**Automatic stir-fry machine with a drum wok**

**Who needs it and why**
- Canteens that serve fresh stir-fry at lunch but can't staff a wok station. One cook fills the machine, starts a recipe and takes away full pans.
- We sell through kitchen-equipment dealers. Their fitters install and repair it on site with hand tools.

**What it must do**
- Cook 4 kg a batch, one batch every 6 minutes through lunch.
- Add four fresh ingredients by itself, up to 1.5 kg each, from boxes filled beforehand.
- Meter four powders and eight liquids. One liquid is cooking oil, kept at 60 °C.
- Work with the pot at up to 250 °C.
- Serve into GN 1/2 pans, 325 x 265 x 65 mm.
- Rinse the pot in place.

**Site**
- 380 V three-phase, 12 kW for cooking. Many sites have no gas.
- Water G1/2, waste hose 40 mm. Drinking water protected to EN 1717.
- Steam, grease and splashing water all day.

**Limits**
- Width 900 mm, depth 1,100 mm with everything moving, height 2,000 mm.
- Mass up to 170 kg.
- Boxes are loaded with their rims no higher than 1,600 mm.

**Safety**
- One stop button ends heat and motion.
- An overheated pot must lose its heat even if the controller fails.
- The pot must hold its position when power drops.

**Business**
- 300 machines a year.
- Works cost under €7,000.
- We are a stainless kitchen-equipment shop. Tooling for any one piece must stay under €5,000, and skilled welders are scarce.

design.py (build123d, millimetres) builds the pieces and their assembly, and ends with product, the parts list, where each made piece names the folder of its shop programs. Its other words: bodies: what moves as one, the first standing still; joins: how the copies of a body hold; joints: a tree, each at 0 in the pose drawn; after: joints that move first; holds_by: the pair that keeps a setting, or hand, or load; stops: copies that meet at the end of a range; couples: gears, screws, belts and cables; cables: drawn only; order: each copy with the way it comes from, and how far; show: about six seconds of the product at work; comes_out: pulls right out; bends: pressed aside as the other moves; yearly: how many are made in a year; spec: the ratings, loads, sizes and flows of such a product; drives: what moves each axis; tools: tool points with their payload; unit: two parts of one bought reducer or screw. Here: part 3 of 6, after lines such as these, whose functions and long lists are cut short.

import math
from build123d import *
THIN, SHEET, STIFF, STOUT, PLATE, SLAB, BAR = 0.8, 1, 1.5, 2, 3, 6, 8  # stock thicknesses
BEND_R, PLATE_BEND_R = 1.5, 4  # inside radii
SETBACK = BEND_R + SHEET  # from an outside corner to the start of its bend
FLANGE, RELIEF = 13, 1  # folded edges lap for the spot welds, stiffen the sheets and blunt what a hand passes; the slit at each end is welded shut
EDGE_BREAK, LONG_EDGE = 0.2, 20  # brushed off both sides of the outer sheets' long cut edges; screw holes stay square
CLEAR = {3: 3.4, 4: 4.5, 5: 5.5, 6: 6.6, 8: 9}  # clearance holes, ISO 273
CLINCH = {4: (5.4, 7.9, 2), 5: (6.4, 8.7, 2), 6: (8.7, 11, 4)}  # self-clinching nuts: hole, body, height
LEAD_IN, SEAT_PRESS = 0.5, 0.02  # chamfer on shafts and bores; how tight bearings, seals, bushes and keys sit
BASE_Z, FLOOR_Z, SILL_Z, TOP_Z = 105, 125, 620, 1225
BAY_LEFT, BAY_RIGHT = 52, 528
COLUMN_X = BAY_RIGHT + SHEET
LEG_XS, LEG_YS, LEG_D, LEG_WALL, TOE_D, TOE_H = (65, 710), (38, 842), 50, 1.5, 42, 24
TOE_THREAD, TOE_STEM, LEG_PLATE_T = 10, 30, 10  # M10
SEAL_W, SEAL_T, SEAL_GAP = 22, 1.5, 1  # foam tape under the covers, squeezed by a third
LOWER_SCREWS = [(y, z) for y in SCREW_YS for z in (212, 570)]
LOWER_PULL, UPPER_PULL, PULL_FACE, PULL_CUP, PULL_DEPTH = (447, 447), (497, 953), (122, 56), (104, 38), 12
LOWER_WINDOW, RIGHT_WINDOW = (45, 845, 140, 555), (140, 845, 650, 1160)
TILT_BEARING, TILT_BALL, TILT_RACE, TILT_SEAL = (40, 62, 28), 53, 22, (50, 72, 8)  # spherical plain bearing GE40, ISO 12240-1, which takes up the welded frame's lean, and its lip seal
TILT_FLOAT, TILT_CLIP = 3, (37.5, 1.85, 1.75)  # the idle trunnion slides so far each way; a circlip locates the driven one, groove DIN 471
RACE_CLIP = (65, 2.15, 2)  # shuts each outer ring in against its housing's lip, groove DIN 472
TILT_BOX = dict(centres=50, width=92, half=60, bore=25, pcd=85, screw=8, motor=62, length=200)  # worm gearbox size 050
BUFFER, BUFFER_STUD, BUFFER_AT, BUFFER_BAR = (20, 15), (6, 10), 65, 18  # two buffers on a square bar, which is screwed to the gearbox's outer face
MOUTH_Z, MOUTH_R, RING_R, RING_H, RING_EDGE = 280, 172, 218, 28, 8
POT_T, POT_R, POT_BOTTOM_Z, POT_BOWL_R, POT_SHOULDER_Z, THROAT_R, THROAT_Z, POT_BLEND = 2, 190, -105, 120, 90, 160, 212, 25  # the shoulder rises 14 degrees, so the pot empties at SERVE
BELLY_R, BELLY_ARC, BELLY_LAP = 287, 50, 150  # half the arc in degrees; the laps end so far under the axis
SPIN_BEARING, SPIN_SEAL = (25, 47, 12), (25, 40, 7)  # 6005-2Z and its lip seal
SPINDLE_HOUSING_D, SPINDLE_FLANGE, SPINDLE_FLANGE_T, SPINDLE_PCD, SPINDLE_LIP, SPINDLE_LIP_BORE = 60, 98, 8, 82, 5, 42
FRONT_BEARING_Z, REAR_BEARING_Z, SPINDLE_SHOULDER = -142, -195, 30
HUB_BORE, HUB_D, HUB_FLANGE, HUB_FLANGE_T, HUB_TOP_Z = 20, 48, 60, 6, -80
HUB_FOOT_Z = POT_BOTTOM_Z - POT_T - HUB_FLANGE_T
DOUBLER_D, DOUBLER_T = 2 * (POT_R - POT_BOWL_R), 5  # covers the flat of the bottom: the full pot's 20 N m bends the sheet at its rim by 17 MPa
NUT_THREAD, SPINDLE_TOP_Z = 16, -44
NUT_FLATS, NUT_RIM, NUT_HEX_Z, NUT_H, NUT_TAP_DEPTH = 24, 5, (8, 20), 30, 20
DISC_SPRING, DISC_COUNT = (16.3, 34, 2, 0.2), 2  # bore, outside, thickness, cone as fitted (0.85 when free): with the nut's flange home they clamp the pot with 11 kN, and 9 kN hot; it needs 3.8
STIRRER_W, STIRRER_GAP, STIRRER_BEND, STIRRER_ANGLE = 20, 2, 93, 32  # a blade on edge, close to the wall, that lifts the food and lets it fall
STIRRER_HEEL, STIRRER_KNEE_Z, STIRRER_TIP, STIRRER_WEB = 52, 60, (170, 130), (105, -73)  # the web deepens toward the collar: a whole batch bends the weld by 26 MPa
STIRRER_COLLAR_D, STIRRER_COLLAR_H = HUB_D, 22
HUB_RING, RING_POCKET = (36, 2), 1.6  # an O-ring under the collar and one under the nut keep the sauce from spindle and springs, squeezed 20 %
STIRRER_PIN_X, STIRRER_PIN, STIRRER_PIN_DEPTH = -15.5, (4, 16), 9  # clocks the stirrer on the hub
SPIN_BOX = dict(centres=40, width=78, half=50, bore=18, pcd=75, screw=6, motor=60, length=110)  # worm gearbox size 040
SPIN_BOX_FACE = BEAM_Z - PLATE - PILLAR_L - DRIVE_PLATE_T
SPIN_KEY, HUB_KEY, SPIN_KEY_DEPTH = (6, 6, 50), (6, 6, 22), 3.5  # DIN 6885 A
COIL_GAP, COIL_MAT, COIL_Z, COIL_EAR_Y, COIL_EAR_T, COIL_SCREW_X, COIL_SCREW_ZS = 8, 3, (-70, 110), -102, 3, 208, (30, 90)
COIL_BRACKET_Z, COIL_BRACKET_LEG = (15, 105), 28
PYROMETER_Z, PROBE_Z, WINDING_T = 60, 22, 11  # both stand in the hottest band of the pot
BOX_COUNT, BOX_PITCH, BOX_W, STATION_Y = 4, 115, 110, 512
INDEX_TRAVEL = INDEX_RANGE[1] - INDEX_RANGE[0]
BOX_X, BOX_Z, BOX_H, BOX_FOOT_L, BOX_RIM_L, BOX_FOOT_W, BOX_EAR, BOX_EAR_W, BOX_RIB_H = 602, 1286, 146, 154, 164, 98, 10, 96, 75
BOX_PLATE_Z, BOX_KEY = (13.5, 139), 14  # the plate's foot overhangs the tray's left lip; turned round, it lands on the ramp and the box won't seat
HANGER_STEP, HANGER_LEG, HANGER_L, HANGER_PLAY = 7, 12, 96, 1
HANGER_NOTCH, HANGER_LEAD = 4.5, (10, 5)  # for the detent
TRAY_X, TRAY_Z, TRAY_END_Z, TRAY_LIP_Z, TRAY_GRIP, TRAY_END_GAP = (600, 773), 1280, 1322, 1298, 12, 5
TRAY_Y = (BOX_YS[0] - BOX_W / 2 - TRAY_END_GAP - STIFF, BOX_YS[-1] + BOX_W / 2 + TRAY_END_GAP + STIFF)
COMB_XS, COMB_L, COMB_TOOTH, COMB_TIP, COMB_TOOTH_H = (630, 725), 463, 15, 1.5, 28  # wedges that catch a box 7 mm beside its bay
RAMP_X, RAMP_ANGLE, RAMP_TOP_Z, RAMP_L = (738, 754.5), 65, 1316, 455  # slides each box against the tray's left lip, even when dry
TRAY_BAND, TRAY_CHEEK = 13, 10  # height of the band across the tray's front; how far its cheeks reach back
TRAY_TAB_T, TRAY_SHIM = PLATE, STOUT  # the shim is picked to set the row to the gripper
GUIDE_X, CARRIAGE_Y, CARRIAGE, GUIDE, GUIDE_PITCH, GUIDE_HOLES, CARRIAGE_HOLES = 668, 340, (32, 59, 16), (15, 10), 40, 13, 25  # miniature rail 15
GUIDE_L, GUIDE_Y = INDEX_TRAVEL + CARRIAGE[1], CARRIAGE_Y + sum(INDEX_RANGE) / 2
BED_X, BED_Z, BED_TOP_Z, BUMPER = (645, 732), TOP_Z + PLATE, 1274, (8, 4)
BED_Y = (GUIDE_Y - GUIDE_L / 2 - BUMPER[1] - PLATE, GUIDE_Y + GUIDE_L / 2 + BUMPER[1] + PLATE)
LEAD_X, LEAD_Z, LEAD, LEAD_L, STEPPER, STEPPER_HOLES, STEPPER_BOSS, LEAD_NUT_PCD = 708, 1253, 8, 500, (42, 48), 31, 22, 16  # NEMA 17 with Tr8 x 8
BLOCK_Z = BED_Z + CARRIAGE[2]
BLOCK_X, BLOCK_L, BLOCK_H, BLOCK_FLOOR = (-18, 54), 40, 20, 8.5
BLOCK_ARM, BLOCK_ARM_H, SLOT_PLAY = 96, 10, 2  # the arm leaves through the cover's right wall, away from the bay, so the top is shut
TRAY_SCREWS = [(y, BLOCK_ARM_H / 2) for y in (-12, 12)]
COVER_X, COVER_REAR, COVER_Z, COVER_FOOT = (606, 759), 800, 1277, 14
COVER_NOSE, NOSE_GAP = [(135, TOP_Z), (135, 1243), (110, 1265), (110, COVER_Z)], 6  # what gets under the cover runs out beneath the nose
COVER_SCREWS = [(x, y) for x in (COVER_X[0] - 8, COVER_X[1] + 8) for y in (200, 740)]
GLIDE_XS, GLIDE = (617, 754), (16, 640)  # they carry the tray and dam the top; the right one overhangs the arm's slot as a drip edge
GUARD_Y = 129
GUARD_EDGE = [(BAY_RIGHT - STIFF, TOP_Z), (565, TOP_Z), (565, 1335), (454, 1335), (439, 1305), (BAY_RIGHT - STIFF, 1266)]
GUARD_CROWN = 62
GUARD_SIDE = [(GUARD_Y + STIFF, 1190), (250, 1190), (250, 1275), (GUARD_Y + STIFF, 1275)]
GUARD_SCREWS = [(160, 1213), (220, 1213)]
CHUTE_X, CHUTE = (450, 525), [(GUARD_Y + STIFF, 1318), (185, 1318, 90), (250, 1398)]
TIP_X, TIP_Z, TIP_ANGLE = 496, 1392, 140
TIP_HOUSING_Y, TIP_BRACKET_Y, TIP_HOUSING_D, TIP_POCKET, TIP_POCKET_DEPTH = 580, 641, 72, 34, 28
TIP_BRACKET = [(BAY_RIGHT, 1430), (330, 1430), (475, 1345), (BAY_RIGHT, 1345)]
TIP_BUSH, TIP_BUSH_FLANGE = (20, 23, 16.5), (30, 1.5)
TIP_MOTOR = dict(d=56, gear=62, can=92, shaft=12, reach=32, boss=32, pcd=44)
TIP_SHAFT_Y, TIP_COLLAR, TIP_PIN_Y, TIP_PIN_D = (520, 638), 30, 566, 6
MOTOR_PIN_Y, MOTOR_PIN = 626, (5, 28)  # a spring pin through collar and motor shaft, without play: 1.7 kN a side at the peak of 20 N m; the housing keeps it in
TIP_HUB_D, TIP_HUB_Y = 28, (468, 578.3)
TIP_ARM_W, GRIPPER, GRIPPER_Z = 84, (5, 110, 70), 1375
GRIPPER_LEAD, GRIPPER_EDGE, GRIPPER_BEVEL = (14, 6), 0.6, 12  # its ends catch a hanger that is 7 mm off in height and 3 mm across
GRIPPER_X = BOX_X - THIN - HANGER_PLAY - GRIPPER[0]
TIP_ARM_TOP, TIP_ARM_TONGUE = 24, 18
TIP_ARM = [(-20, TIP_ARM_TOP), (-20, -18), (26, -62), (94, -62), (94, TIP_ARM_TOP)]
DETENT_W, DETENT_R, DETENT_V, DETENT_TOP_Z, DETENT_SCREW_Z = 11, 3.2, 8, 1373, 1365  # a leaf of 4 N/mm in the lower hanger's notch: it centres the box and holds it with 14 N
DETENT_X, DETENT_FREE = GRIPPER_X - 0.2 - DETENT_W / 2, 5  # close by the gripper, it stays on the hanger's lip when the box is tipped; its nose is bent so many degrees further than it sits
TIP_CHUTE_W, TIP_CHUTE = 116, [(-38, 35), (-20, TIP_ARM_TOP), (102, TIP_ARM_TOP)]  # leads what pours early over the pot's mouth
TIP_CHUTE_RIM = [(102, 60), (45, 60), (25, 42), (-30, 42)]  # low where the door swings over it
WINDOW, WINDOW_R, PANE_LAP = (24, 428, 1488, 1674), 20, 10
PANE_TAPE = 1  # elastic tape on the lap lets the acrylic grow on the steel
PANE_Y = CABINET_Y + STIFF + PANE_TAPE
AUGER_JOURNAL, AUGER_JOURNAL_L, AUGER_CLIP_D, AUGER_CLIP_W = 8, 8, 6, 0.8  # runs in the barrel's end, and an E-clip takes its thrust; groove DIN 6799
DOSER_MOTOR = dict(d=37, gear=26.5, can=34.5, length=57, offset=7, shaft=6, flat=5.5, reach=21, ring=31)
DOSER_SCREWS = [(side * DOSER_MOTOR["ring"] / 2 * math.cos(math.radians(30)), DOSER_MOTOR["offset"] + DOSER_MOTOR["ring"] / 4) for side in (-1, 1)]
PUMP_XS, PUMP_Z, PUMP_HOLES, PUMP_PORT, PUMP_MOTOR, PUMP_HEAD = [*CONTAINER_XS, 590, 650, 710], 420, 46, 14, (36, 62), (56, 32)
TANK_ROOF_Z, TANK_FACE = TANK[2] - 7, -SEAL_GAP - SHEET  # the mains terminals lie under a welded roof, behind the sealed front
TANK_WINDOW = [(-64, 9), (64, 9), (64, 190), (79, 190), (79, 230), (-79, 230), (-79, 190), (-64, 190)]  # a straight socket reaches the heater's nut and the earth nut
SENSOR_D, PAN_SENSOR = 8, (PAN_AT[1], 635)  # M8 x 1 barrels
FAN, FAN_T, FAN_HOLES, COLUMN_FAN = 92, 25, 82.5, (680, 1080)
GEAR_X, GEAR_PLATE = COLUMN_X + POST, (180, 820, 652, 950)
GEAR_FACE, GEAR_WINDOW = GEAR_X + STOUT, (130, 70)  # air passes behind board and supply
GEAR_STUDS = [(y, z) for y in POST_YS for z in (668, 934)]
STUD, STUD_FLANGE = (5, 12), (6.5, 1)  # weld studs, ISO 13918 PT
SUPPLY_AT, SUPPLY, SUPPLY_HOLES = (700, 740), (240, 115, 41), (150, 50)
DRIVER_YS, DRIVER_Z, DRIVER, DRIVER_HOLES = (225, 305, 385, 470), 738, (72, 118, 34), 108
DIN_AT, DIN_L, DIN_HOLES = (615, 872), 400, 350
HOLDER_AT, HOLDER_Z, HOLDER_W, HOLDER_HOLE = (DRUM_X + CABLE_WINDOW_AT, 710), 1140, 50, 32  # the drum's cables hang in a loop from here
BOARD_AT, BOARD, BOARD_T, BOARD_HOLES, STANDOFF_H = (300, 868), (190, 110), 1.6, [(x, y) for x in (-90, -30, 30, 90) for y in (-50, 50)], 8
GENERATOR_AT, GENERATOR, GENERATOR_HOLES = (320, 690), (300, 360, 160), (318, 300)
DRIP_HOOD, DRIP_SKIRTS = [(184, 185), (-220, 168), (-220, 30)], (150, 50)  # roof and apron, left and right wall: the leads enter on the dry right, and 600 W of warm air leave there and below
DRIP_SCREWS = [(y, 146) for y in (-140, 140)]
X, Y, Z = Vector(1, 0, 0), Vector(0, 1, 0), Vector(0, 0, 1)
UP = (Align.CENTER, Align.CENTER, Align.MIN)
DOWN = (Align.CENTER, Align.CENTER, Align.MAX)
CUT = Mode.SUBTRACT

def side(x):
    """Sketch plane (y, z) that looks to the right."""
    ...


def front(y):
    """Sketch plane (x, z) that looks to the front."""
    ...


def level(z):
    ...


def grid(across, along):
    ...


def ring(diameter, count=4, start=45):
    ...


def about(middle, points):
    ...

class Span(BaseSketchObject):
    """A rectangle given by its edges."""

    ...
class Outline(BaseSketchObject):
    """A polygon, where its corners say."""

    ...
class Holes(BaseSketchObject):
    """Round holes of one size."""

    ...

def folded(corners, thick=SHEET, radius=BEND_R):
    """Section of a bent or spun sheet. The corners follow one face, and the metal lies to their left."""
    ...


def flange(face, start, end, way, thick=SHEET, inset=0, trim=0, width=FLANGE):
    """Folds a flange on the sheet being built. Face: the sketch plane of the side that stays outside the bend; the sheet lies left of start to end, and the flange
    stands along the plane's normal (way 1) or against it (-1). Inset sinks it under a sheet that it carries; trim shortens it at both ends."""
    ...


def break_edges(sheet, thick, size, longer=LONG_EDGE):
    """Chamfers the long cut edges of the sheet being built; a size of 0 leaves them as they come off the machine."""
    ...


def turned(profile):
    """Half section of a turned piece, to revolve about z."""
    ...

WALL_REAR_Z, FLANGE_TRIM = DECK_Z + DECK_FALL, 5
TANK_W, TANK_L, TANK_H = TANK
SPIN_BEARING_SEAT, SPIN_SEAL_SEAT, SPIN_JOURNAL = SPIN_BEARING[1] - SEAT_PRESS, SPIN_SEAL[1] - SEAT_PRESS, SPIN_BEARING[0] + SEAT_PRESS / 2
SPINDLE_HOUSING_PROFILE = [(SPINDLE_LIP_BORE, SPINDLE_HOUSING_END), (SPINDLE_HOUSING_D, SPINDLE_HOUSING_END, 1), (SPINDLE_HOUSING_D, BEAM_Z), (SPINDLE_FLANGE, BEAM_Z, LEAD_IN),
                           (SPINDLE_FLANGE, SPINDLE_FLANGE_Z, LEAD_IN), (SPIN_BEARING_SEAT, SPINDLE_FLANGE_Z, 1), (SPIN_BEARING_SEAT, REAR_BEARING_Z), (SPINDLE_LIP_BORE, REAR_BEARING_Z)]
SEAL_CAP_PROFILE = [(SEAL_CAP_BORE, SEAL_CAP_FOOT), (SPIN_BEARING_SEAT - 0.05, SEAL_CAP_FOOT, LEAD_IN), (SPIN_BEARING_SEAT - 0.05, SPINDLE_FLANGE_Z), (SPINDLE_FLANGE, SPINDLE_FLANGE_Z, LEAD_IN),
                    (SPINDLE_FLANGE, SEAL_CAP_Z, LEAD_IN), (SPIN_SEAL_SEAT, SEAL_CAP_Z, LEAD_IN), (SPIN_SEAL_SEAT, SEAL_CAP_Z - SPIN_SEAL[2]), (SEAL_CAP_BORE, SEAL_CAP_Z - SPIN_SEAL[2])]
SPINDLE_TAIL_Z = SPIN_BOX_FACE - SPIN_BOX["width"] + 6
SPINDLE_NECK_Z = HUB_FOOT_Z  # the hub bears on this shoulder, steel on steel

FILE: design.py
SPINDLE_PROFILE = [(0, SPINDLE_TAIL_Z), (SPIN_BOX["bore"] - 0.02, SPINDLE_TAIL_Z, 1), (SPIN_BOX["bore"] - 0.02, REAR_BEARING_Z - 2), (SPIN_JOURNAL, REAR_BEARING_Z - 2, 1),
                   (SPIN_JOURNAL, REAR_BEARING_Z + SPIN_BEARING[2]), (SPINDLE_SHOULDER, REAR_BEARING_Z + SPIN_BEARING[2]), (SPINDLE_SHOULDER, FRONT_BEARING_Z), (SPIN_JOURNAL, FRONT_BEARING_Z),
                   (SPIN_JOURNAL, SPINDLE_NECK_Z, LEAD_IN), (HUB_BORE - 0.03, SPINDLE_NECK_Z), (HUB_BORE - 0.03, HUB_TOP_Z - 1, LEAD_IN), (NUT_THREAD, HUB_TOP_Z - 1), (NUT_THREAD, SPINDLE_TOP_Z, 1.5), (0, SPINDLE_TOP_Z)]
SPIN_KEY_Z, HUB_KEY_Z = (SPIN_BOX_FACE + SPINDLE_TAIL_Z) / 2, (HUB_FOOT_Z + HUB_TOP_Z) / 2
HUB_POCKET, HUB_POCKET_Z = HUB_RING[0] + 5, HUB_TOP_Z - RING_POCKET
DISC_POCKET, DISC_STACK, NUT_Z = DISC_SPRING[1] + 0.4, DISC_COUNT * DISC_SPRING[2] + DISC_SPRING[3], HUB_TOP_Z + STIRRER_COLLAR_H
HUB_PROFILE = [(HUB_BORE, HUB_FOOT_Z, 0.3), (HUB_FLANGE, HUB_FOOT_Z, LEAD_IN), (HUB_FLANGE, HUB_FOOT_Z + HUB_FLANGE_T), (HUB_D, HUB_FOOT_Z + HUB_FLANGE_T), (HUB_D, HUB_TOP_Z, 1),
               (HUB_POCKET, HUB_TOP_Z), (HUB_POCKET, HUB_POCKET_Z), (HUB_BORE, HUB_POCKET_Z)]
HUB_KEYWAY_TO = HUB_BORE / 2 + HUB_KEY[1] - SPIN_KEY_DEPTH + 0.3
STIRRER_COLLAR_BORE = NUT_THREAD + 0.3
STIRRER_COLLAR_PROFILE = [(STIRRER_COLLAR_BORE, 0, LEAD_IN), (STIRRER_COLLAR_D, 0, LEAD_IN), (STIRRER_COLLAR_D, STIRRER_COLLAR_H, LEAD_IN), (HUB_POCKET, STIRRER_COLLAR_H),
                          (HUB_POCKET, STIRRER_COLLAR_H - RING_POCKET), (DISC_POCKET, STIRRER_COLLAR_H - RING_POCKET), (DISC_POCKET, STIRRER_COLLAR_H - DISC_STACK), (STIRRER_COLLAR_BORE, STIRRER_COLLAR_H - DISC_STACK)]
NUT_CORNERS, NUT_DOME = NUT_FLATS + 3, NUT_FLATS - 1
NUT_PROFILE = [(NUT_THREAD, 0), (STIRRER_COLLAR_D, 0, LEAD_IN), (STIRRER_COLLAR_D, NUT_RIM), (NUT_CORNERS, NUT_HEX_Z[0]), (NUT_CORNERS, NUT_HEX_Z[1] - 2), (NUT_DOME, NUT_HEX_Z[1]), (NUT_DOME, NUT_H, 4), (0, NUT_H),
               (0, NUT_TAP_DEPTH), (NUT_THREAD, NUT_TAP_DEPTH)]


def make_spindle_housing():
    with BuildPart() as housing:
        revolve(turned(SPINDLE_HOUSING_PROFILE))
        with Locations(*ring(SPINDLE_PCD)):
            Hole(CLEAR[6] / 2, 2 * MOUTH_Z)
    return housing.part


def make_seal_cap():
    with BuildPart() as cap:
        revolve(turned(SEAL_CAP_PROFILE))
        with Locations(*ring(SPINDLE_PCD)):
            Hole(CLEAR[6] / 2, 2 * MOUTH_Z)
    return cap.part


def make_spindle():
    with BuildPart() as spindle:
        revolve(turned(SPINDLE_PROFILE))
        for diameter, z, key in ((SPIN_BOX["bore"], SPIN_KEY_Z, SPIN_KEY), (HUB_BORE, HUB_KEY_Z, HUB_KEY)):  # keyseats DIN 6885
            with BuildSketch(side(diameter / 2 - SPIN_KEY_DEPTH)):
                with Locations((0, z)):
                    SlotOverall(key[2], key[0] - SEAT_PRESS, rotation=90)
            extrude(amount=SPIN_KEY_DEPTH, mode=CUT)
    return spindle.part


def make_pot_hub():
    with BuildPart() as hub:
        revolve(turned(HUB_PROFILE))
        with BuildSketch(level(HUB_FOOT_Z)):  # keyway DIN 6885
            Span(0, HUB_KEYWAY_TO, -HUB_KEY[0] / 2, HUB_KEY[0] / 2)
        extrude(amount=HUB_TOP_Z - HUB_FOOT_Z, mode=CUT)
        with Locations((STIRRER_PIN_X, 0, HUB_POCKET_Z)):
            Hole(STIRRER_PIN[0] / 2, STIRRER_PIN_DEPTH)
    return hub.part


def make_stirrer_collar():
    with BuildPart() as collar:
        revolve(turned(STIRRER_COLLAR_PROFILE))
        with Locations((STIRRER_PIN_X, 0)):
            Cylinder(STIRRER_PIN[0] / 2 + 0.1, STIRRER_PIN_DEPTH, align=UP, mode=CUT)
    return collar.part


def make_pot_nut():  # M16 cap nut; its flange covers springs and O-ring
    with BuildPart() as nut:
        revolve(turned(NUT_PROFILE))
        with BuildSketch(level(NUT_HEX_Z[0])):
            Circle(NUT_CORNERS)
            add(hexagon(NUT_FLATS), mode=CUT)
        extrude(amount=NUT_H, mode=CUT)
    return nut.part


def make_stirrer():
    """In the drum's frame, along x."""
    sole, wall, root = POT_BOTTOM_Z + DOUBLER_T + STIRRER_GAP, POT_R - STIRRER_GAP, STIRRER_COLLAR_D / 2
    with BuildPart() as blade:
        with BuildSketch(front(BAR / 2)):
            add(folded([(STIRRER_HEEL, sole), (wall, sole, STIRRER_BEND), (wall, STIRRER_KNEE_Z, STIRRER_BEND), STIRRER_TIP], STIRRER_W))
            Outline([(root, NUT_Z), (root, HUB_TOP_Z), (root + BAR, HUB_TOP_Z), (STIRRER_HEEL, sole), (STIRRER_WEB[0], STIRRER_WEB[1] - 2), STIRRER_WEB, (root + BAR, NUT_Z)])
        extrude(amount=BAR)
    return blade.part


# ================================================================ A3, box row; on the body's origin but for box, hanger, comb and block
def make_feeder_bed():
    near, far = BED_Y
    with BuildPart() as bed:
        extrude(side(BED_X[0]) * folded([(near, BED_TOP_Z), (near, TOP_Z), (far, TOP_Z), (far, BED_TOP_Z)], PLATE, PLATE_BEND_R), BED_X[1] - BED_X[0])
        with BuildSketch(level(TOP_Z)):
            Holes(3, GUIDE_SCREWS, Mode.ADD)  # M3
            Span(GUIDE_X + GUIDE[0], BED_X[1] - 10, near + 30, far - 30, 5)
        extrude(amount=PLATE, mode=CUT)
        with BuildSketch(front(far)):  # NEMA 17 face
            Holes(STEPPER_BOSS + 0.3, [(LEAD_X, LEAD_Z)], Mode.ADD)
            Holes(CLEAR[3], about((LEAD_X, LEAD_Z), grid(STEPPER_HOLES, STEPPER_HOLES)), Mode.ADD)
        extrude(amount=PLATE, mode=CUT)
        with BuildSketch(front(near + PLATE)):
            Holes(SENSOR_D, [(GUIDE_X, LEAD_Z)], Mode.ADD)  # M8 x 1
        extrude(amount=PLATE, mode=CUT)
    return bed.part


GUIDE_SCREWS = [(GUIDE_X, GUIDE_Y + GUIDE_PITCH * (k - (GUIDE_HOLES - 1) / 2)) for k in range(GUIDE_HOLES)]
BLOCK_TAP, NUT_TAP, NUT_HOLE, BLOCK_SINK = 10, 10, 10.5, 6


def make_carriage_block():  # about the middle of the carriage's top
    nut = (LEAD_X - GUIDE_X, LEAD_Z - BLOCK_Z)
    with BuildPart() as block:
        with BuildSketch(front(BLOCK_L / 2)):
            Span(*BLOCK_X, 0, BLOCK_H)
            Span(BLOCK_X[1], BLOCK_ARM, 0, BLOCK_ARM_H)
            Holes(NUT_HOLE, [nut])
        extrude(amount=BLOCK_L)
        with Locations(level(BLOCK_H)):
            with Locations(*grid(CARRIAGE_HOLES, CARRIAGE_HOLES)):
                CounterBoreHole(CLEAR[3] / 2, BLOCK_SINK / 2, BLOCK_H - BLOCK_FLOOR)
        with BuildSketch(side(BLOCK_ARM)):
            Holes(4, TRAY_SCREWS, Mode.ADD)  # M4
        extrude(amount=-BLOCK_TAP, mode=CUT)
        with BuildSketch(front(BLOCK_L / 2)):
            Holes(3, about(nut, ring(LEAD_NUT_PCD, 2, 0)), Mode.ADD)  # M3
        extrude(amount=NUT_TAP, mode=CUT)
    return block.part


def arm_plate(top, thick):
    """A plate on the end of the block's arm, in the block's y and z."""
    with BuildPart() as plate:
        with BuildSketch(side(0)) as outline:
            Span(-BLOCK_L / 2, BLOCK_L / 2, -SLOT_PLAY, top)
            fillet(outline.vertices().group_by(Axis.Y)[0], 2)
            Holes(CLEAR[4], TRAY_SCREWS)
        extrude(amount=thick)
    return plate.part


def make_tray_tab():  # hangs under the tray's right edge
    return arm_plate(TRAY_Z - BLOCK_Z, TRAY_TAB_T)


def make_tray_shim():
    return arm_plate(BLOCK_ARM_H + SLOT_PLAY, TRAY_SHIM)

def make_feeder_cover(edge_break=EDGE_BREAK):
    (left, right), foot = COVER_X, TOP_Z + THIN
    with BuildPart() as cover:
        hat = [(right + COVER_FOOT, foot), (right, foot), (right, COVER_Z), (left, COVER_Z), (left, foot), (left - COVER_FOOT, foot)]
        extrude(front(COVER_REAR) * folded(hat, THIN), COVER_REAR - COVER_NOSE[-1][0])
        extrude(side(left + SETBACK + 1) * folded([(COVER_REAR + SETBACK, foot), (COVER_REAR + SETBACK, COVER_Z), (COVER_REAR - COVER_FOOT, COVER_Z)], THIN), right - left - 2 * SETBACK - 2)
        with BuildSketch(side(left - COVER_FOOT)):  # the nose overhangs
            Outline([*COVER_NOSE[:3], (COVER_NOSE[2][0], TOP_Z)])
        extrude(amount=right - left + 2 * COVER_FOOT, mode=CUT)
        with BuildSketch(level(TOP_Z)):
            Holes(CLEAR[4], COVER_SCREWS, Mode.ADD)
        extrude(amount=THIN, mode=CUT)
        with BuildSketch(side(right)):  # for the block's arm
            with Locations((GUIDE_Y, BLOCK_Z + BLOCK_ARM_H / 2)):
                RectangleRounded(INDEX_TRAVEL + BLOCK_L + 3 * SLOT_PLAY, BLOCK_ARM_H + 2 * SLOT_PLAY, 2)
        extrude(amount=-THIN, mode=CUT)
        break_edges(cover, THIN, edge_break)
    return cover.part


def make_feeder_nose():
    with BuildPart() as nose:
        extrude(side(COVER_X[0] + THIN) * folded([(COVER_NOSE[3][0], COVER_Z - SETBACK), *COVER_NOSE[2:0:-1], (COVER_NOSE[0][0], TOP_Z + NOSE_GAP)], THIN), COVER_X[1] - COVER_X[0] - 2 * THIN)
    return nose.part


def make_tray(edge_break=EDGE_BREAK):
    (left, right), (near, far), back = TRAY_X, TRAY_Y, BEND_R + STIFF
    with BuildPart() as tray:
        extrude(side(left + back) * folded([(near - TRAY_GRIP, TRAY_END_Z - STIFF), (near, TRAY_END_Z - STIFF), (near, TRAY_Z), (far, TRAY_Z), (far, TRAY_END_Z)], STIFF), right - left - 2 * back)
        extrude(front(far - back) * folded([(left, TRAY_LIP_Z), (left, TRAY_Z), (right, TRAY_Z), (right, TRAY_LIP_Z)], STIFF), far - near - 2 * back)
        break_edges(tray, STIFF, edge_break, longer=TRAY_END_Z - TRAY_Z)
    return tray.part


def make_tray_front(edge_break=EDGE_BREAK):  # its cheeks shut the tray's corners and stay its grip
    (left, right), near, band = TRAY_X, TRAY_Y[0], TRAY_Z + TRAY_BAND
    rear, root = near + TRAY_CHEEK, near + BEND_R + RELIEF
    with BuildPart() as sheet:
        extrude(level(TRAY_Z) * folded([(left - THIN, rear), (left - THIN, near - THIN), (right + THIN, near - THIN), (right + THIN, rear)], THIN), TRAY_BAND)
        for x in (left - THIN, right):
            with BuildSketch(side(x)):
                Outline([(root, band), (rear, band), (rear, TRAY_END_Z), (near - TRAY_GRIP, TRAY_END_Z), (near - THIN, band + 2 * RELIEF), (root, band + 2 * RELIEF)])
            extrude(amount=THIN)
        break_edges(sheet, THIN, edge_break)
    return sheet.part


def make_tray_comb():  # the boxes stand between its teeth
    height = BOX_Z - TRAY_Z - STIFF
    with BuildPart() as comb:
        with BuildSketch(side(-PLATE / 2)) as outline:
            Span(-COMB_L / 2, COMB_L / 2, 0, height)
            chamfer(outline.vertices().group_by(Axis.Y)[0], 1.2)
            for k in range(BOX_COUNT + 1):
                Outline(about((BOX_PITCH * (k - BOX_COUNT / 2), height), [(-COMB_TOOTH / 2, 0), (COMB_TOOTH / 2, 0), (COMB_TIP / 2, COMB_TOOTH_H), (-COMB_TIP / 2, COMB_TOOTH_H)]))
            Span(-COMB_L / 2, COMB_L / 2, 0, height + COMB_TOOTH_H, mode=Mode.INTERSECT)
        extrude(amount=PLATE)
    return comb.part


def make_tray_ramp(edge_break=EDGE_BREAK):
    floor = TRAY_Z + STIFF
    section = [*((x, floor) for x in RAMP_X), (RAMP_X[1] + (RAMP_TOP_Z - floor) / math.tan(math.radians(RAMP_ANGLE)), RAMP_TOP_Z)]
    with BuildPart() as ramp:
        extrude(front((sum(TRAY_Y) + RAMP_L) / 2) * folded(section, THIN), RAMP_L)
        break_edges(ramp, THIN, edge_break)
    return ramp.part


BOX_SECTION = [(0, BOX_H), (0, 0), (BOX_FOOT_L, 0), (BOX_RIM_L, BOX_H)]


def make_box_shell(edge_break=EDGE_BREAK):
    """An ingredient box, about the middle of its left foot."""
    with BuildPart() as shell:
        extrude(front(BOX_W / 2) * folded([*BOX_SECTION, (BOX_RIM_L + BOX_EAR, BOX_H)], THIN), BOX_W)
        with BuildSketch(level(BOX_H - SETBACK)):  # the rim is cut back beside the ear
            for way in (-1, 1):
                with Locations((BOX_RIM_L, way * (BOX_EAR_W + BOX_W) / 4)):
                    Rectangle(3 * BOX_EAR, (BOX_W - BOX_EAR_W) / 2)
        extrude(amount=BOX_EAR, mode=CUT)
        with BuildSketch(side(0)):  # it narrows to its foot
            Outline([(BOX_FOOT_W / 2, 0), (BOX_W / 2, 0), (BOX_W / 2, BOX_H)])
            mirror(about=Plane.YZ)
        extrude(amount=BOX_RIM_L, mode=CUT)
        break_edges(shell, THIN, edge_break)
    return shell.part


def make_box_end(edge_break=EDGE_BREAK):
    with BuildPart() as end:
        with BuildSketch(front(THIN / 2)) as outline:
            Outline([(THIN, BOX_H), (THIN, THIN), (BOX_FOOT_L - THIN, THIN), (BOX_RIM_L - THIN, BOX_H)])
            fillet(outline.vertices().group_by(Axis.Y)[0], BEND_R)
        extrude(amount=THIN)
        break_edges(end, THIN, edge_break)
    return end.part


def make_box_plate(edge_break=EDGE_BREAK):  # carries the hangers, and its foot keys the box to the tray
    low, high = BOX_PLATE_Z
    with BuildPart() as plate:
        extrude(front(HANGER_L / 2) * folded([(-BOX_KEY, low), (0, low), (0, high)], THIN), HANGER_L)
        break_edges(plate, THIN, edge_break)
    return plate.part


def make_box_rib():  # under the ear
    low, lean = BOX_H - BOX_RIB_H, (BOX_RIM_L - BOX_FOOT_L) / BOX_H
    with BuildPart() as rib:
        with BuildSketch(front(THIN / 2)) as outline:
            Outline([(BOX_FOOT_L + lean * low, low), (BOX_FOOT_L + lean * low + BOX_EAR, low), (BOX_RIM_L + BOX_EAR, BOX_H), (BOX_RIM_L, BOX_H)])
            chamfer([outline.vertices().group_by(Axis.Y)[-1].sort_by(Axis.X)[0], outline.vertices().group_by(Axis.Y)[0].sort_by(Axis.X)[-1]], 2)
        extrude(amount=THIN)
    return rib.part


def make_box_hanger():
    """One of the two lips that hold a box on the gripper, about the corner between box plate and gripper."""
    with BuildPart() as hanger:
        section = [(0, HANGER_LEG), (0, 0), (-HANGER_STEP, 0), (-HANGER_STEP, -HANGER_LEG)]
        extrude(front(HANGER_L / 2) * folded(section[::-1]), HANGER_L)
        with BuildSketch(side(-HANGER_STEP)):  # the detent rides up its ends and drops into the notch
            for y, (half, depth) in ((-HANGER_L / 2, HANGER_LEAD), (0, (HANGER_NOTCH, HANGER_NOTCH)), (HANGER_L / 2, HANGER_LEAD)):
                Outline(about((y, -HANGER_LEG), [(-half, 0), (half, 0), (0, depth)]))
        extrude(amount=-SHEET, mode=CUT)
    return hanger.part


def make_guard():
    with BuildPart() as guard:
        with BuildSketch(front(GUARD_Y + STIFF)) as outline:
            Outline(GUARD_EDGE)
            fillet(outline.vertices().group_by(Axis.Y)[-1].sort_by(Axis.X)[-1], GUARD_CROWN)
            fillet(outline.vertices().sort_by(Axis.X)[:2], 8)
        extrude(amount=STIFF)
    return guard.part


def make_guard_chute():
    with BuildPart() as chute:
        extrude(side(CHUTE_X[0]) * folded(CHUTE, STIFF), CHUTE_X[1] - CHUTE_X[0])
    return chute.part


def make_guard_foot():
    with BuildPart() as foot:
        with BuildSketch(side(BAY_RIGHT - STOUT)) as outline:
            Outline(GUARD_SIDE)
            fillet(outline.vertices().group_by(Axis.X)[-1], 5)
            Holes(CLEAR[4], GUARD_SCREWS)
        extrude(amount=STOUT)
    return foot.part


# ================================================================ A4, box tipper; turned pieces have z along the axis, equal to the body's y
def make_tip_bracket():
    with BuildPart() as bracket:
        with BuildSketch(front(TIP_BRACKET_Y + PLATE)):
            Outline(TIP_BRACKET)
            Holes(TIP_MOTOR["boss"] + 0.2, [(TIP_X, TIP_Z)])
            Holes(CLEAR[5], about((TIP_X, TIP_Z), ring(TIP_MOTOR["pcd"])))
        extrude(amount=PLATE)
    return bracket.part


TIP_HOUSING_L = TIP_BRACKET_Y - TIP_HOUSING_Y
TIP_HOUSING_PROFILE = [(TIP_BUSH[1] - SEAT_PRESS, 0, LEAD_IN), (TIP_HOUSING_D, 0, 1.5), (TIP_HOUSING_D, 20), (TIP_MOTOR["d"] + 4, 26), (TIP_MOTOR["d"] + 4, TIP_HOUSING_L, LEAD_IN), (TIP_POCKET, TIP_HOUSING_L, LEAD_IN),
                       (TIP_POCKET, TIP_HOUSING_L - TIP_POCKET_DEPTH), (TIP_BUSH[1] - SEAT_PRESS, TIP_HOUSING_L - TIP_POCKET_DEPTH, LEAD_IN)]
TIP_SINK = (9, 5.5)  # counterbores for the motor's screws


def make_tip_housing():
    with BuildPart() as housing:
        revolve(turned(TIP_HOUSING_PROFILE))
        with Locations(Plane.YX):
            with Locations(*ring(TIP_MOTOR["pcd"])):
                CounterBoreHole(CLEAR[5] / 2, TIP_SINK[0] / 2, TIP_SINK[1])
    return housing.part


TIP_SHAFT_L = TIP_SHAFT_Y[1] - TIP_SHAFT_Y[0]
TIP_COLLAR_Z = TIP_BRACKET_Y - TIP_POCKET_DEPTH + TIP_BUSH_FLANGE[1] + 0.2 - TIP_SHAFT_Y[0]
TIP_SOCKET = 28
TIP_SHAFT_PROFILE = [(0, 0), (TIP_BUSH[0] - 0.04, 0, 1), (TIP_BUSH[0] - 0.04, TIP_COLLAR_Z), (TIP_COLLAR, TIP_COLLAR_Z, LEAD_IN), (TIP_COLLAR, TIP_SHAFT_L, LEAD_IN), (TIP_MOTOR["shaft"], TIP_SHAFT_L, LEAD_IN),
                     (TIP_MOTOR["shaft"], TIP_SHAFT_L - TIP_SOCKET), (0, TIP_SHAFT_L - TIP_SOCKET)]
TIP_HUB_L = TIP_HUB_Y[1] - TIP_HUB_Y[0]
TIP_HUB_PROFILE = [(0, 0), (TIP_HUB_D, 0, 1), (TIP_HUB_D, TIP_HUB_L, LEAD_IN), (TIP_BUSH[0], TIP_HUB_L, LEAD_IN), (TIP_BUSH[0], TIP_SHAFT_Y[0] - TIP_HUB_Y[0] - 2), (0, TIP_SHAFT_Y[0] - TIP_HUB_Y[0] - 2)]


def make_tip_shaft():
    with BuildPart() as shaft:
        revolve(turned(TIP_SHAFT_PROFILE))
        with BuildSketch(side(0)):
            Holes(MOTOR_PIN[0], [(0, MOTOR_PIN_Y - TIP_SHAFT_Y[0])], Mode.ADD)
            Holes(TIP_PIN_D, [(0, TIP_PIN_Y - TIP_SHAFT_Y[0])], Mode.ADD)
        extrude(amount=TIP_COLLAR, both=True, mode=CUT)
    return shaft.part


def make_tip_hub():
    with BuildPart() as hub:
        revolve(turned(TIP_HUB_PROFILE))
        with BuildSketch(side(0)):
            Holes(TIP_PIN_D, [(0, TIP_PIN_Y - TIP_HUB_Y[0])], Mode.ADD)
        extrude(amount=TIP_HUB_D, both=True, mode=CUT)
    return hub.part


def make_tip_arm():
    """About the point where A4 crosses the station."""
    half, reach, low = TIP_ARM_W / 2, GRIPPER_X - TIP_X, TIP_ARM[2][1]
    with BuildPart() as arm:
        extrude(side(TIP_ARM[0][0]) * folded([(half, low), (half, TIP_ARM_TOP), (-half, TIP_ARM_TOP), (-half, low)], STOUT, STOUT), reach - TIP_ARM[0][0])
        with BuildSketch(front(half)):
            Outline(TIP_ARM)
            Span(0, reach, GRIPPER_Z - TIP_Z - TIP_ARM_TONGUE, GRIPPER_Z - TIP_Z + TIP_ARM_TONGUE)
            Holes(TIP_HUB_D + 0.2, [(0, 0)])
        extrude(amount=TIP_ARM_W, mode=Mode.INTERSECT)
        with BuildSketch(front(0)):
            Holes(CLEAR[4], [(DETENT_X - TIP_X, DETENT_SCREW_Z - TIP_Z)], Mode.ADD)
        extrude(amount=half, mode=CUT)
    return arm.part


def make_tip_chute():
    with BuildPart() as chute:
        extrude(front(TIP_CHUTE_W / 2) * folded(TIP_CHUTE, THIN), TIP_CHUTE_W)
    return chute.part


def make_chute_side(edge_break=EDGE_BREAK):
    with BuildPart() as sheet:
        with BuildSketch(front(THIN / 2)) as outline:
            Outline(TIP_CHUTE + TIP_CHUTE_RIM)
            fillet(outline.vertices().group_by(Axis.Y)[-1], 5)
        extrude(amount=THIN)
        break_edges(sheet, THIN, edge_break)
    return sheet.part


def gripper_blank():
    thick, length, height = GRIPPER
    end, along, down = length / 2, length / 2 - GRIPPER_LEAD[0], height / 2 - GRIPPER_LEAD[1]
    with BuildPart() as plate:
        with BuildSketch():
            Outline([(end, down), (along, height / 2), (-along, height / 2), (-end, down), (-end, -down), (-along, -height / 2), (along, -height / 2), (end, -down)])
        extrude(amount=thick)
    return plate.part


def make_gripper():
    """The boxes' hangers slide over this plate, along its x."""
    thick, length, height = GRIPPER
    end, run = length / 2, (thick - GRIPPER_EDGE) / 2 / math.tan(math.radians(GRIPPER_BEVEL))
    with BuildPart() as plate:
        add(gripper_blank())
        with BuildSketch(front(0)):
            Outline([(0, 0), (end - run, 0), (end, (thick - GRIPPER_EDGE) / 2), (end, (thick + GRIPPER_EDGE) / 2), (end - run, thick), (0, thick)])
            mirror(about=Plane.YZ)
        extrude(amount=height, both=True, mode=Mode.INTERSECT)
    return plate.part


def make_detent_spring():  # on the body's origin
    root, notch = STATION_Y - TIP_ARM_W / 2 + STOUT, GRIPPER_Z - GRIPPER[2] / 2 - HANGER_PLAY + HANGER_LEG - HANGER_NOTCH
    with BuildPart() as spring:
        section = [(root, DETENT_TOP_Z), (root, notch + DETENT_V), (STATION_Y - DETENT_V, notch + DETENT_V), (STATION_Y, notch), (STATION_Y + DETENT_V, notch + DETENT_V)]
        extrude(side(DETENT_X - DETENT_W / 2) * folded(section, THIN, DETENT_R), DETENT_W)
        with BuildSketch(front(root)):
            Holes(CLEAR[4], [(DETENT_X, DETENT_SCREW_Z)], Mode.ADD)
        extrude(amount=-THIN, mode=CUT)
    return spring.part


# ================================================================ electrics
SUPPLY_SCREWS = about(SUPPLY_AT, grid(*SUPPLY_HOLES))
DRIVER_SCREWS = [(y, DRIVER_Z + way * DRIVER_HOLES / 2) for y in DRIVER_YS for way in (-1, 1)]
DIN_SCREWS = about(DIN_AT, ring(DIN_HOLES, 2, 0))
BOARD_SCREWS = about(BOARD_AT, BOARD_HOLES)
GEAR_WINDOWS = [BOARD_AT, SUPPLY_AT]


def make_gear_plate():
    with BuildPart() as plate:
        with BuildSketch(side(GEAR_X)):
            Span(*GEAR_PLATE, 5)
            Holes(STUD_FLANGE[0] + 0.5, GEAR_STUDS)
            Holes(CLEAR[4], SUPPLY_SCREWS)
            Holes(CLINCH[4][0], DRIVER_SCREWS + DIN_SCREWS)
            Holes(3, BOARD_SCREWS)  # M3
            with Locations(*GEAR_WINDOWS):
                RectangleRounded(*GEAR_WINDOW, 8, mode=CUT)
        extrude(amount=STOUT)
        near, far, low, high = GEAR_PLATE
        for edge in (((near, low), (far, low)), ((far, high), (near, high))):
            flange(side(GEAR_X), *edge, 1, STOUT, trim=FLANGE)
    return plate.part


def make_drip_hood():  # over the generator, about the middle of its foot
    half, (rear, brow, _) = GENERATOR[0] / 2 + THIN, [Vector(0, *corner) for corner in DRIP_HOOD]
    roof, length = Plane(brow, X, X.cross(rear - brow)), (rear - brow).length
    with BuildPart() as hood:
        extrude(side(-half) * folded(DRIP_HOOD, THIN), 2 * half)
        flange(roof, (-half, length), (-half, 0), -1, THIN, trim=FLANGE_TRIM + 2, width=DRIP_SKIRTS[0])
        flange(roof, (half, 0), (half, length), -1, THIN, trim=FLANGE_TRIM + 2, width=DRIP_SKIRTS[1])
        with BuildSketch(side(0)):
            Holes(CLEAR[4], DRIP_SCREWS, Mode.ADD)
        extrude(amount=half, both=True, mode=CUT)
    return hood.part


def make_cable_holder():
    x, y = HOLDER_AT
    with BuildPart() as holder:
        extrude(front(y + HOLDER_W / 2) * folded([(x + HOLDER_W / 2, HOLDER_Z), (COLUMN_X, HOLDER_Z), (COLUMN_X, HOLDER_Z - 25)], STOUT, STOUT), HOLDER_W)
        with Locations((x, y, HOLDER_Z)):
            Hole(HOLDER_HOLE / 2)
    return holder.part


def make_control_board():
    with BuildPart() as board:
        with BuildSketch():
            Rectangle(*BOARD)
            Holes(3.2, BOARD_HOLES)
        extrude(amount=BOARD_T)
    return board.part


# ================================================================ bought parts, each seated on z = 0
def hexagon(across_flats):
    with BuildSketch() as section:
        RegularPolygon(across_flats / 2, 6, major_radius=False)
    return section.sketch


def cap_screw(d, length):  # ISO 4762
    head, key = {3: (5.5, 2.5), 5: (8.5, 4), 6: (10, 5), 8: (13, 6)}[d]
    with BuildPart() as screw:
        revolve(turned([(0, -length), (d, -length, d / 10), (d, 0), (head, 0), (head, d, d / 10), (0, d)]))
        extrude(level(d) * hexagon(key), -d / 2, mode=CUT)
    return screw.part


def button_screw(d, length):  # ISO 7380
    head, height, key = {4: (7.6, 2.2, 2.5), 5: (9.5, 2.75, 3), 6: (10.5, 3.3, 4)}[d]
    with BuildPart() as screw:
        revolve(turned([(0, -length), (d, -length, d / 10), (d, 0), (head, 0), (head, 0.15 * height), (0.8 * head, 0.65 * height), (0.48 * head, height), (0, height)]))
        extrude(level(height) * hexagon(key), -height / 2, mode=CUT)
    return screw.part


def make_fan_screw():  # pan head, cuts its own thread
    with BuildPart() as screw:
        revolve(turned([(0, -9.5), (1, -9.5), (4.8, -6), (4.8, 0), (9.5, 0), (9.5, 3.7, 1.6), (0, 3.7)]))
    return screw.part


def set_screw(d, length):  # ISO 4026
    with BuildPart() as screw:
        revolve(turned([(0, -length), (d, -length, 0.12 * d), (d, 0), (0, 0)]))
        extrude(hexagon(d / 2), -d / 2, mode=CUT)
    return screw.part


def clinch_nut(d):
    hole, body, height = CLINCH[d]
    with BuildPart() as nut:
        revolve(turned([(d, -0.9), (hole, -0.9), (hole, 0), (body, 0), (body, height), (d, height)]))
    return nut.part


def hexagon_nut(d, across_flats, height):
    with BuildPart() as nut:
        extrude(hexagon(across_flats), height)
        Hole(d / 2)
    return nut.part


def sleeve(bore, outside, length):
    with BuildPart() as piece:
        revolve(turned([(bore, 0), (outside, 0), (outside, length), (bore, length)]))
    return piece.part


def stud(d, length):
    with BuildPart() as piece:
        revolve(turned([(0, 0), (d, 0), (d, length, d / 10), (0, length)]))
    return piece.part


def weld_stud(d, length, flange, height):
    with BuildPart() as piece:
        revolve(turned([(0, 0), (flange, 0), (flange, height), (d, height), (d, length, d / 10), (0, length)]))
    return piece.part


def make_flange_nut():  # DIN 6923 M5, serrated
    with BuildPart() as nut:
        extrude(hexagon(8), 5)
        revolve(turned([(0, 0), (11.8, 0), (11.8, 1), (7, 2.2), (0, 2.2)]))
        Hole(STUD[0] / 2)
    return nut.part


def make_e_clip():  # DIN 6799, for a groove of 6
    with BuildPart() as clip:
        with BuildSketch():
            Circle(6)
            Circle(AUGER_CLIP_D / 2, mode=CUT)
            Span(0, 6, -2.6, 2.6, mode=CUT)
        extrude(amount=0.7)
    return clip.part


def make_tilt_circlip():  # DIN 471, for a shaft of 40
    inner = TILT_CLIP[0] / 2
    with BuildPart() as clip:
        with BuildSketch():
            with Locations((0, 0.9)):
                Circle(inner + 3.5)
            Span(-7.8, 7.8, -inner - 5, 0, 1)
            Circle(inner, mode=CUT)
            Span(-2.8, 2.8, -2 * inner, 0, mode=CUT)
            Holes(2.5, [(x, -inner - 2.5) for x in (-5.3, 5.3)])
        extrude(amount=TILT_CLIP[2])
    return clip.part


def make_race_circlip():  # DIN 472, for a bore of 62
    outer = RACE_CLIP[0] / 2
    with BuildPart() as clip:
        with BuildSketch():
            Circle(outer)
            with Locations((0, -1.2)):
                Circle(outer - 4.3, mode=CUT)
            Span(-11, 11, 2 - outer, 9 - outer, 1)
            Circle(outer, mode=Mode.INTERSECT)
            Circle(outer - 7, mode=CUT)
            Span(-5, 5, -2 * outer, 0, mode=CUT)
            Holes(2.5, [(x, 5 - outer) for x in (-8, 8)])
        extrude(amount=RACE_CLIP[2])
    return clip.part


def make_disc_spring():  # as it sits
    bore, outside, thick, cone = DISC_SPRING
    with BuildPart() as spring:
        revolve(turned([(bore, cone), (outside, 0), (outside, thick), (bore, thick + cone)]))
    return spring.part


def spring_pin(d, length):  # ISO 8752, as it sits in its hole
    with BuildPart() as pin:
        revolve(turned([(0.6 * d, 0), (d + 0.04, 0, d / 10), (d + 0.04, length, d / 10), (0.6 * d, length)]))
    return pin.part


def parallel_key(width, height, length):  # DIN 6885 A, along x
    with BuildPart() as key:
        with BuildSketch():
            SlotOverall(length, width)
        extrude(amount=height)
    return key.part


def bearing_ring(bearing, outer):
    """The inner ring, or the outer one with its balls and seals."""
    bore, outside, width = bearing
    land = bore + 0.32 * (outside - bore)
    with BuildPart() as piece:
        if outer:
            seal = outside - 0.3 * (outside - bore)
            revolve(turned([(land + 0.1, 0.3), (seal, 0.3), (seal, 0), (outside, 0, 0.3), (outside, width, 0.3), (seal, width), (seal, width - 0.3), (land + 0.1, width - 0.3)]))
        else:
            revolve(turned([(bore, 0, 0.3), (land, 0), (land, width), (bore, width, 0.3)]))
    return piece.part


def spherical_ring(outer):
    """The ball of a tilt bearing, or its lined race."""
    bore, outside, width = TILT_BEARING
    start = (width - TILT_RACE) / 2
    with BuildPart() as piece:
        revolve(turned([(bore, start), (outside, start, LEAD_IN), (outside, width - start, LEAD_IN), (bore, width - start)] if outer else [(bore, 0, LEAD_IN), (outside, 0), (outside, width), (bore, width, LEAD_IN)]))
        with Locations((0, 0, width / 2)):
            Sphere(TILT_BALL / 2 + 0.05, mode=CUT) if outer else Sphere(TILT_BALL / 2, mode=Mode.INTERSECT)
    return piece.part


def shaft_seal(shaft, outside, width):
    with BuildPart() as seal:
        revolve(turned([(shaft + 1, 0), (outside, 0), (outside, width, 0.5), (outside - 3, width), (outside - 3, 2), (shaft + 4, 2), (shaft + 4, width - 1), (shaft, width - 1), (shaft, width - 2.5)]))
    return seal.part


def o_ring(bore, cord):
    with BuildPart() as seal:
        Torus((bore + cord) / 2, cord / 2)
    return seal.part


def panel_seal(inside, screws):
    """Foam tape round an opening, on x = 0; the screws pierce it."""
    with BuildPart() as seal:
        with BuildSketch(side(0)):
            Outline(inside)
            offset(amount=SEAL_W, kind=Kind.INTERSECTION)
            Outline(inside, CUT)
            Holes(CLEAR[4], screws)
        extrude(amount=SEAL_T)
    return seal.part


def make_lower_seal():
    near, far, low, high = LOWER_WINDOW
    return panel_seal([(near, low), (far, low), (far, high), (near, high)], LOWER_SCREWS)


def make_pane_tape():
    left, right, low, high = WINDOW
    with BuildPart() as tape:
        with BuildSketch(front(PANE_Y)):
            Span(left - PANE_LAP, right + PANE_LAP, low - PANE_LAP, high + PANE_LAP, WINDOW_R)
            Span(*WINDOW, WINDOW_R, CUT)
        extrude(amount=PANE_TAPE)
    return tape.part


def make_tank_seal():
    with BuildPart() as seal:
        with BuildSketch(front(0)):
            Span(PLATE - TANK_W / 2, TANK_W / 2 - PLATE, PLATE, TANK_ROOF_Z)
            Outline(TANK_WINDOW, CUT)
        extrude(amount=SEAL_T)
    return seal.part


def make_tip_bush():
    (bore, outside, length), (flange, lip) = TIP_BUSH, TIP_BUSH_FLANGE
    with BuildPart() as bush:
        revolve(turned([(bore, lip), (flange, lip), (flange, 0), (outside, 0), (outside, lip - length, LEAD_IN), (bore, lip - length)]))
    return bush.part


def make_toe():  # levelling foot
    with BuildPart() as toe:
        revolve(turned([(0, 0), (TOE_D, 0, 2), (TOE_D, TOE_H, 1), (TOE_THREAD, TOE_H), (TOE_THREAD, TOE_H + TOE_STEM, 1), (0, TOE_H + TOE_STEM)]))
    return toe.part


def make_pull():  # recessed, snaps into thin sheet
    with BuildPart() as pull:
        with BuildSketch():
            RectangleRounded(*PULL_FACE, 3)
        extrude(amount=2)
        Box(*PULL_CUP, PULL_DEPTH, align=DOWN)
        with BuildSketch(side(-PULL_CUP[0] / 4)):
            Outline([(-PULL_CUP[1] / 2 - 0.7, -THIN), (PULL_CUP[1] / 2 + 0.7, -THIN), (PULL_CUP[1] / 2, -6), (-PULL_CUP[1] / 2, -6)])
        extrude(amount=PULL_CUP[0] / 2)
        with Locations((0, 0, 2)):
            Box(PULL_CUP[0] - 3, PULL_CUP[1] - 3, PULL_DEPTH + 0.5, align=DOWN, mode=CUT)
        with Locations((0, PULL_CUP[1] / 2 - 7, 0)):
            Box(PULL_CUP[0], 14, 2, align=UP)  # the fingers go behind this lip
    return pull.part


def worm_gearbox(size):
    """The output runs along z from the mounting face; the worm lies along y, at +x."""
    centres, width, half, motor = size["centres"], size["width"], size["half"], size["motor"]
    with BuildPart() as box:
        with BuildSketch(level(4)):
            Span(-half, centres + 0.7 * half, -half, half, 8)
        extrude(amount=width - 8)
        Cylinder(size["pcd"] / 2 + 8, width, align=UP)
        with BuildSketch(front(half)):  # motor flange
            with Locations((centres, width / 2)):
                RectangleRounded(motor, motor, 6)
        extrude(amount=-10)
        with Locations(*ring(size["pcd"])):
            Cylinder(size["screw"] / 2, 14, align=UP, mode=CUT)
        Cylinder(size["bore"] / 2 + 8.1, width, align=UP, mode=CUT)
        with Locations((0, 0, width / 2)):
            Cylinder(centres - 9, 24.2, mode=CUT)
    return box.part


def make_tilt_gearbox():  # both its faces have the tapped holes
    with BuildPart() as box:
        add(worm_gearbox(TILT_BOX))
        with Locations(*((*at, TILT_BOX["width"]) for at in ring(TILT_BOX["pcd"]))):
            Cylinder(TILT_BOX["screw"] / 2, 14, align=DOWN, mode=CUT)
    return box.part


def make_tilt_buffer():
    (d, height), (thread, length) = BUFFER, BUFFER_STUD
    with BuildPart() as buffer:
        revolve(turned([(0, -length), (thread, -length, LEAD_IN), (thread, 0), (d, 0), (d, height, 1), (0, height)]))
    return buffer.part


def worm_wheel(size, key, depth):
    """The gearbox's hollow output; its keyway lies at +x."""
    with BuildPart() as wheel:
        Cylinder(size["bore"] / 2 + 8, size["width"], align=UP)
        with Locations((0, 0, size["width"] / 2)):
            Cylinder(size["centres"] - 9.1, 24)
        with BuildSketch():
            Circle(size["bore"] / 2)
            Span(0, size["bore"] / 2 + key[1] - depth + 0.3, -key[0] / 2, key[0] / 2)
        extrude(amount=size["width"], mode=CUT)
    return wheel.part


def worm_motor(size, stages):
    """The motor on the gearbox's flange; stages: (share of its length, share of its width) of gear head, stator, brake and encoder."""
    y = size["half"] + 10
    with BuildPart() as motor:
        for length, width in stages:
            with BuildSketch(front(y)):
                with Locations((size["centres"], size["width"] / 2)):
                    RectangleRounded(size["motor"] * width, size["motor"] * width, size["motor"] * width * (0.1 if width > 0.9 else 0.45))
            extrude(amount=-size["length"] * length)
            y += size["length"] * length
    return motor.part


def make_coil():
    """Litz winding on a glass-fibre saddle with ferrite bars, behind a ceramic-fibre mat, in the drum's frame."""
    inside = POT_R + POT_T + COIL_GAP
    bowl = POT_BOWL_R + POT_T + COIL_GAP
    floor = POT_BOTTOM_Z - POT_T - COIL_GAP
    with BuildPart() as coil:
        for offset, thick, arc, start in ((-COIL_MAT, 4 + COIL_MAT, 118, 0), (3.5, 7.5, 108, 8)):  # mat and saddle, winding
            section = folded([(inside + offset, COIL_Z[1] - start), (inside + offset, floor - offset, bowl + offset), (40, floor - offset)], thick)
            revolve(Rot(0, 0, -90 - arc / 2) * (Plane.XZ * section), revolution_arc=arc)
        split(bisect_by=level(COIL_Z[0]))
        with PolarLocations(inside + 13.5, 8, -139, 112):  # ferrites
            with Locations((0, 0, PYROMETER_Z)):
                Box(6, 20, 80)
        with BuildSketch(front(COIL_EAR_Y)):
            for way in (-1, 1):
                with Locations((way * 195, sum(COIL_BRACKET_Z) / 2)):
                    Rectangle(44, COIL_BRACKET_Z[1] - COIL_BRACKET_Z[0])
                Holes(CLEAR[4], [(way * COIL_SCREW_X, z) for z in COIL_SCREW_ZS])
        extrude(amount=COIL_EAR_T)
        with BuildSketch(front(0)):
            Holes(SENSOR_D, [(0, PYROMETER_Z), (0, PROBE_Z)], Mode.ADD)  # M8 x 1
        extrude(amount=BELLY_R, mode=CUT)
    return coil.part


SENSOR_L, SENSOR_REACH = 34, 14


def make_sensor(reach=SENSOR_REACH):
    """M8 x 1 barrel; its face looks along -z, and its lock nut bears on z = 0."""
    with BuildPart() as sensor:
        revolve(turned([(0, -reach), (SENSOR_D, -reach, 0.4), (SENSOR_D, SENSOR_L - reach), (0, SENSOR_L - reach)]))
        extrude(hexagon(13), 4)
    return sensor.part


def make_pot_probe():  # the spring in its barrel holds the shoe on the turning pot
    tip = -COIL_GAP - WINDING_T
    with BuildPart() as probe:
        add(make_sensor())
        revolve(turned([(0, tip), (7, tip, LEAD_IN), (7, tip + 2), (4, tip + 2), (4, -SENSOR_REACH), (0, -SENSOR_REACH)]))
    return probe.part


def axial_fan(thick, hole):  # blows along +z
    with BuildPart() as fan:
        with BuildSketch():
            RectangleRounded(FAN, FAN, 5)
            Circle(FAN / 2 - 2, mode=CUT)
            Holes(hole, grid(FAN_HOLES, FAN_HOLES))
        extrude(amount=thick)
        Cylinder(17, thick - 2, align=UP)
        for turn in (0, 90):
            Box(FAN - 2, 4, 3, rotation=(0, 0, turn), align=UP)
        with Locations((0, 0, 14)):
            with PolarLocations(28, 7):
                Box(26, 20, 1.2, rotation=(35, 0, 0))
    return fan.part


def make_guide_rail():  # along y
    with BuildPart() as rail:
        Box(GUIDE[0], GUIDE_L, GUIDE[1], align=UP)
        with Locations((-GUIDE[0] / 2, 0, 6.3), (GUIDE[0] / 2, 0, 6.3)):
            Box(2.4, GUIDE_L, 2.4, mode=CUT)
        with Locations(*[(0, y - GUIDE_Y, GUIDE[1]) for _, y in GUIDE_SCREWS]):
            CounterBoreHole(1.75, 3, 4.5)
    return rail.part


def make_guide_carriage():
    with BuildPart() as carriage:
        with Locations((0, 0, CARRIAGE[2])):
            Box(CARRIAGE[0], CARRIAGE[1], CARRIAGE[2] - 4, align=DOWN)
            with Locations(*grid(CARRIAGE_HOLES, CARRIAGE_HOLES)):
                Hole(1.5, 4.5)
        Box(GUIDE[0] + 0.1, CARRIAGE[1], GUIDE[1] + 0.1, align=UP, mode=CUT)
        with Locations((-GUIDE[0] / 2, 0, 6.3), (GUIDE[0] / 2, 0, 6.3)):
            Box(2.3, CARRIAGE[1], 2.3)  # the balls run here
    return carriage.part


def make_stepper():
    with BuildPart() as motor:
        Box(STEPPER[0], STEPPER[0], STEPPER[1], align=DOWN)
        chamfer(motor.edges().filter_by(Axis.Z), 4.5)
        Cylinder(STEPPER_BOSS / 2, 2, align=UP)
        with Locations(*grid(STEPPER_HOLES, STEPPER_HOLES)):
            Hole(1.5, 4.5)
        Hole(4.05, 10)
        with Locations((0, 0, -14)):
            Cylinder(10.05, 8.1, mode=CUT)
    return motor.part


def make_lead_screw():  # with the stepper's rotor
    with BuildPart() as screw:
        revolve(turned([(0, -18), (20, -18), (20, -10), (8, -10), (8, LEAD_L, 1), (0, LEAD_L)]))
    return screw.part


def make_lead_nut():
    with BuildPart() as nut:
        revolve(turned([(8, -11.5), (10.2, -11.5), (10.2, 0), (22, 0), (22, 3.5), (8, 3.5)]))
        with Locations(*ring(LEAD_NUT_PCD, 4, 0)):
            Hole(1.75)
    return nut.part


def glide_layer(thick):
    with BuildPart() as strip:
        Box(*GLIDE, thick, align=UP)
    return strip.part

def make_tip_motor():
    gear, can = TIP_MOTOR["gear"], TIP_MOTOR["can"]
    with BuildPart() as motor:
        revolve(turned([(0, -gear - can - 14), (44, -gear - can - 14, 2), (44, -gear - can), (52, -gear - can, 1.5), (52, -gear), (TIP_MOTOR["d"], -gear), (TIP_MOTOR["d"], 0, 0.4), (TIP_MOTOR["boss"], 0),
                        (TIP_MOTOR["boss"], 4), (12.2, 4), (12.2, -6), (20.2, -6), (20.2, -10.2), (0, -10.2)]))
        with Locations(*ring(TIP_MOTOR["pcd"])):
            Hole(2.5, 10)
    return motor.part


def make_tip_motor_shaft():
    with BuildPart() as shaft:
        revolve(turned([(0, -10.1), (20, -10.1), (20, -6.1), (12, -6.1), (12, TIP_MOTOR["reach"], 0.4), (0, TIP_MOTOR["reach"])]))
        with BuildSketch(side(0)):
            Holes(MOTOR_PIN[0], [(0, TIP_BRACKET_Y + PLATE - MOTOR_PIN_Y)], Mode.ADD)
        extrude(amount=TIP_MOTOR["shaft"], both=True, mode=CUT)
    return shaft.part


def make_doser_motor():
    size = DOSER_MOTOR
    with BuildPart() as motor:
        with Locations((0, size["offset"])):
            Cylinder(size["d"] / 2, size["gear"], align=DOWN)
            Cylinder(size["can"] / 2, size["length"], align=DOWN)
        Cylinder(6, 6, align=UP)
        with Locations(*DOSER_SCREWS):
            Hole(1.5, 5)
        revolve(turned([(0, -8.1), (10.2, -8.1), (10.2, -3.9), (6.1, -3.9), (6.1, 6), (0, 6)]), mode=CUT)
    return motor.part


def make_doser_motor_shaft():
    size = DOSER_MOTOR
    with BuildPart() as shaft:
        revolve(turned([(0, -8), (10, -8), (10, -4), (size["shaft"], -4), (size["shaft"], size["reach"], 0.3), (0, size["reach"])]))
        with Locations((size["flat"], 0, size["reach"])):
            Box(size["shaft"], size["shaft"], size["reach"] - 6, align=DOWN, mode=CUT)
    return shaft.part


PUMP_BARB = 10


def make_pump():
    """Peristaltic pump: the head stands on z = 0 with its two barbs, the motor lies behind the wall."""
    with BuildPart() as pump:
        with BuildSketch():
            RectangleRounded(PUMP_HEAD[0], PUMP_HEAD[0] - 6, 10)
        extrude(amount=10)
        Cylinder(PUMP_HEAD[0] / 2 - 5, PUMP_HEAD[1], align=UP)
        Cylinder(PUMP_MOTOR[0] / 2, PUMP_MOTOR[1], align=DOWN)
        with Locations((0, PUMP_PORT), (0, -PUMP_PORT)):
            Cylinder(2.5, PUMP_HEAD[1] + PUMP_BARB, align=UP)
        with Locations(*ring(PUMP_HOLES, 2, 0)):
            Cylinder(2, 8.5, align=UP, mode=CUT)
    return pump.part


def tub(foot, rim, height, radius, wall):
    """A tapered tub, open at the top."""
    with BuildPart() as body:
        for inset, mode in ((0, Mode.ADD), (wall, CUT)):
            for z, size in ((inset, foot), (height, rim)):
                with BuildSketch(level(z)):
                    RectangleRounded(size[0] - 2 * inset, size[1] - 2 * inset, radius - inset)
            loft(ruled=True, mode=mode)
    return body.part
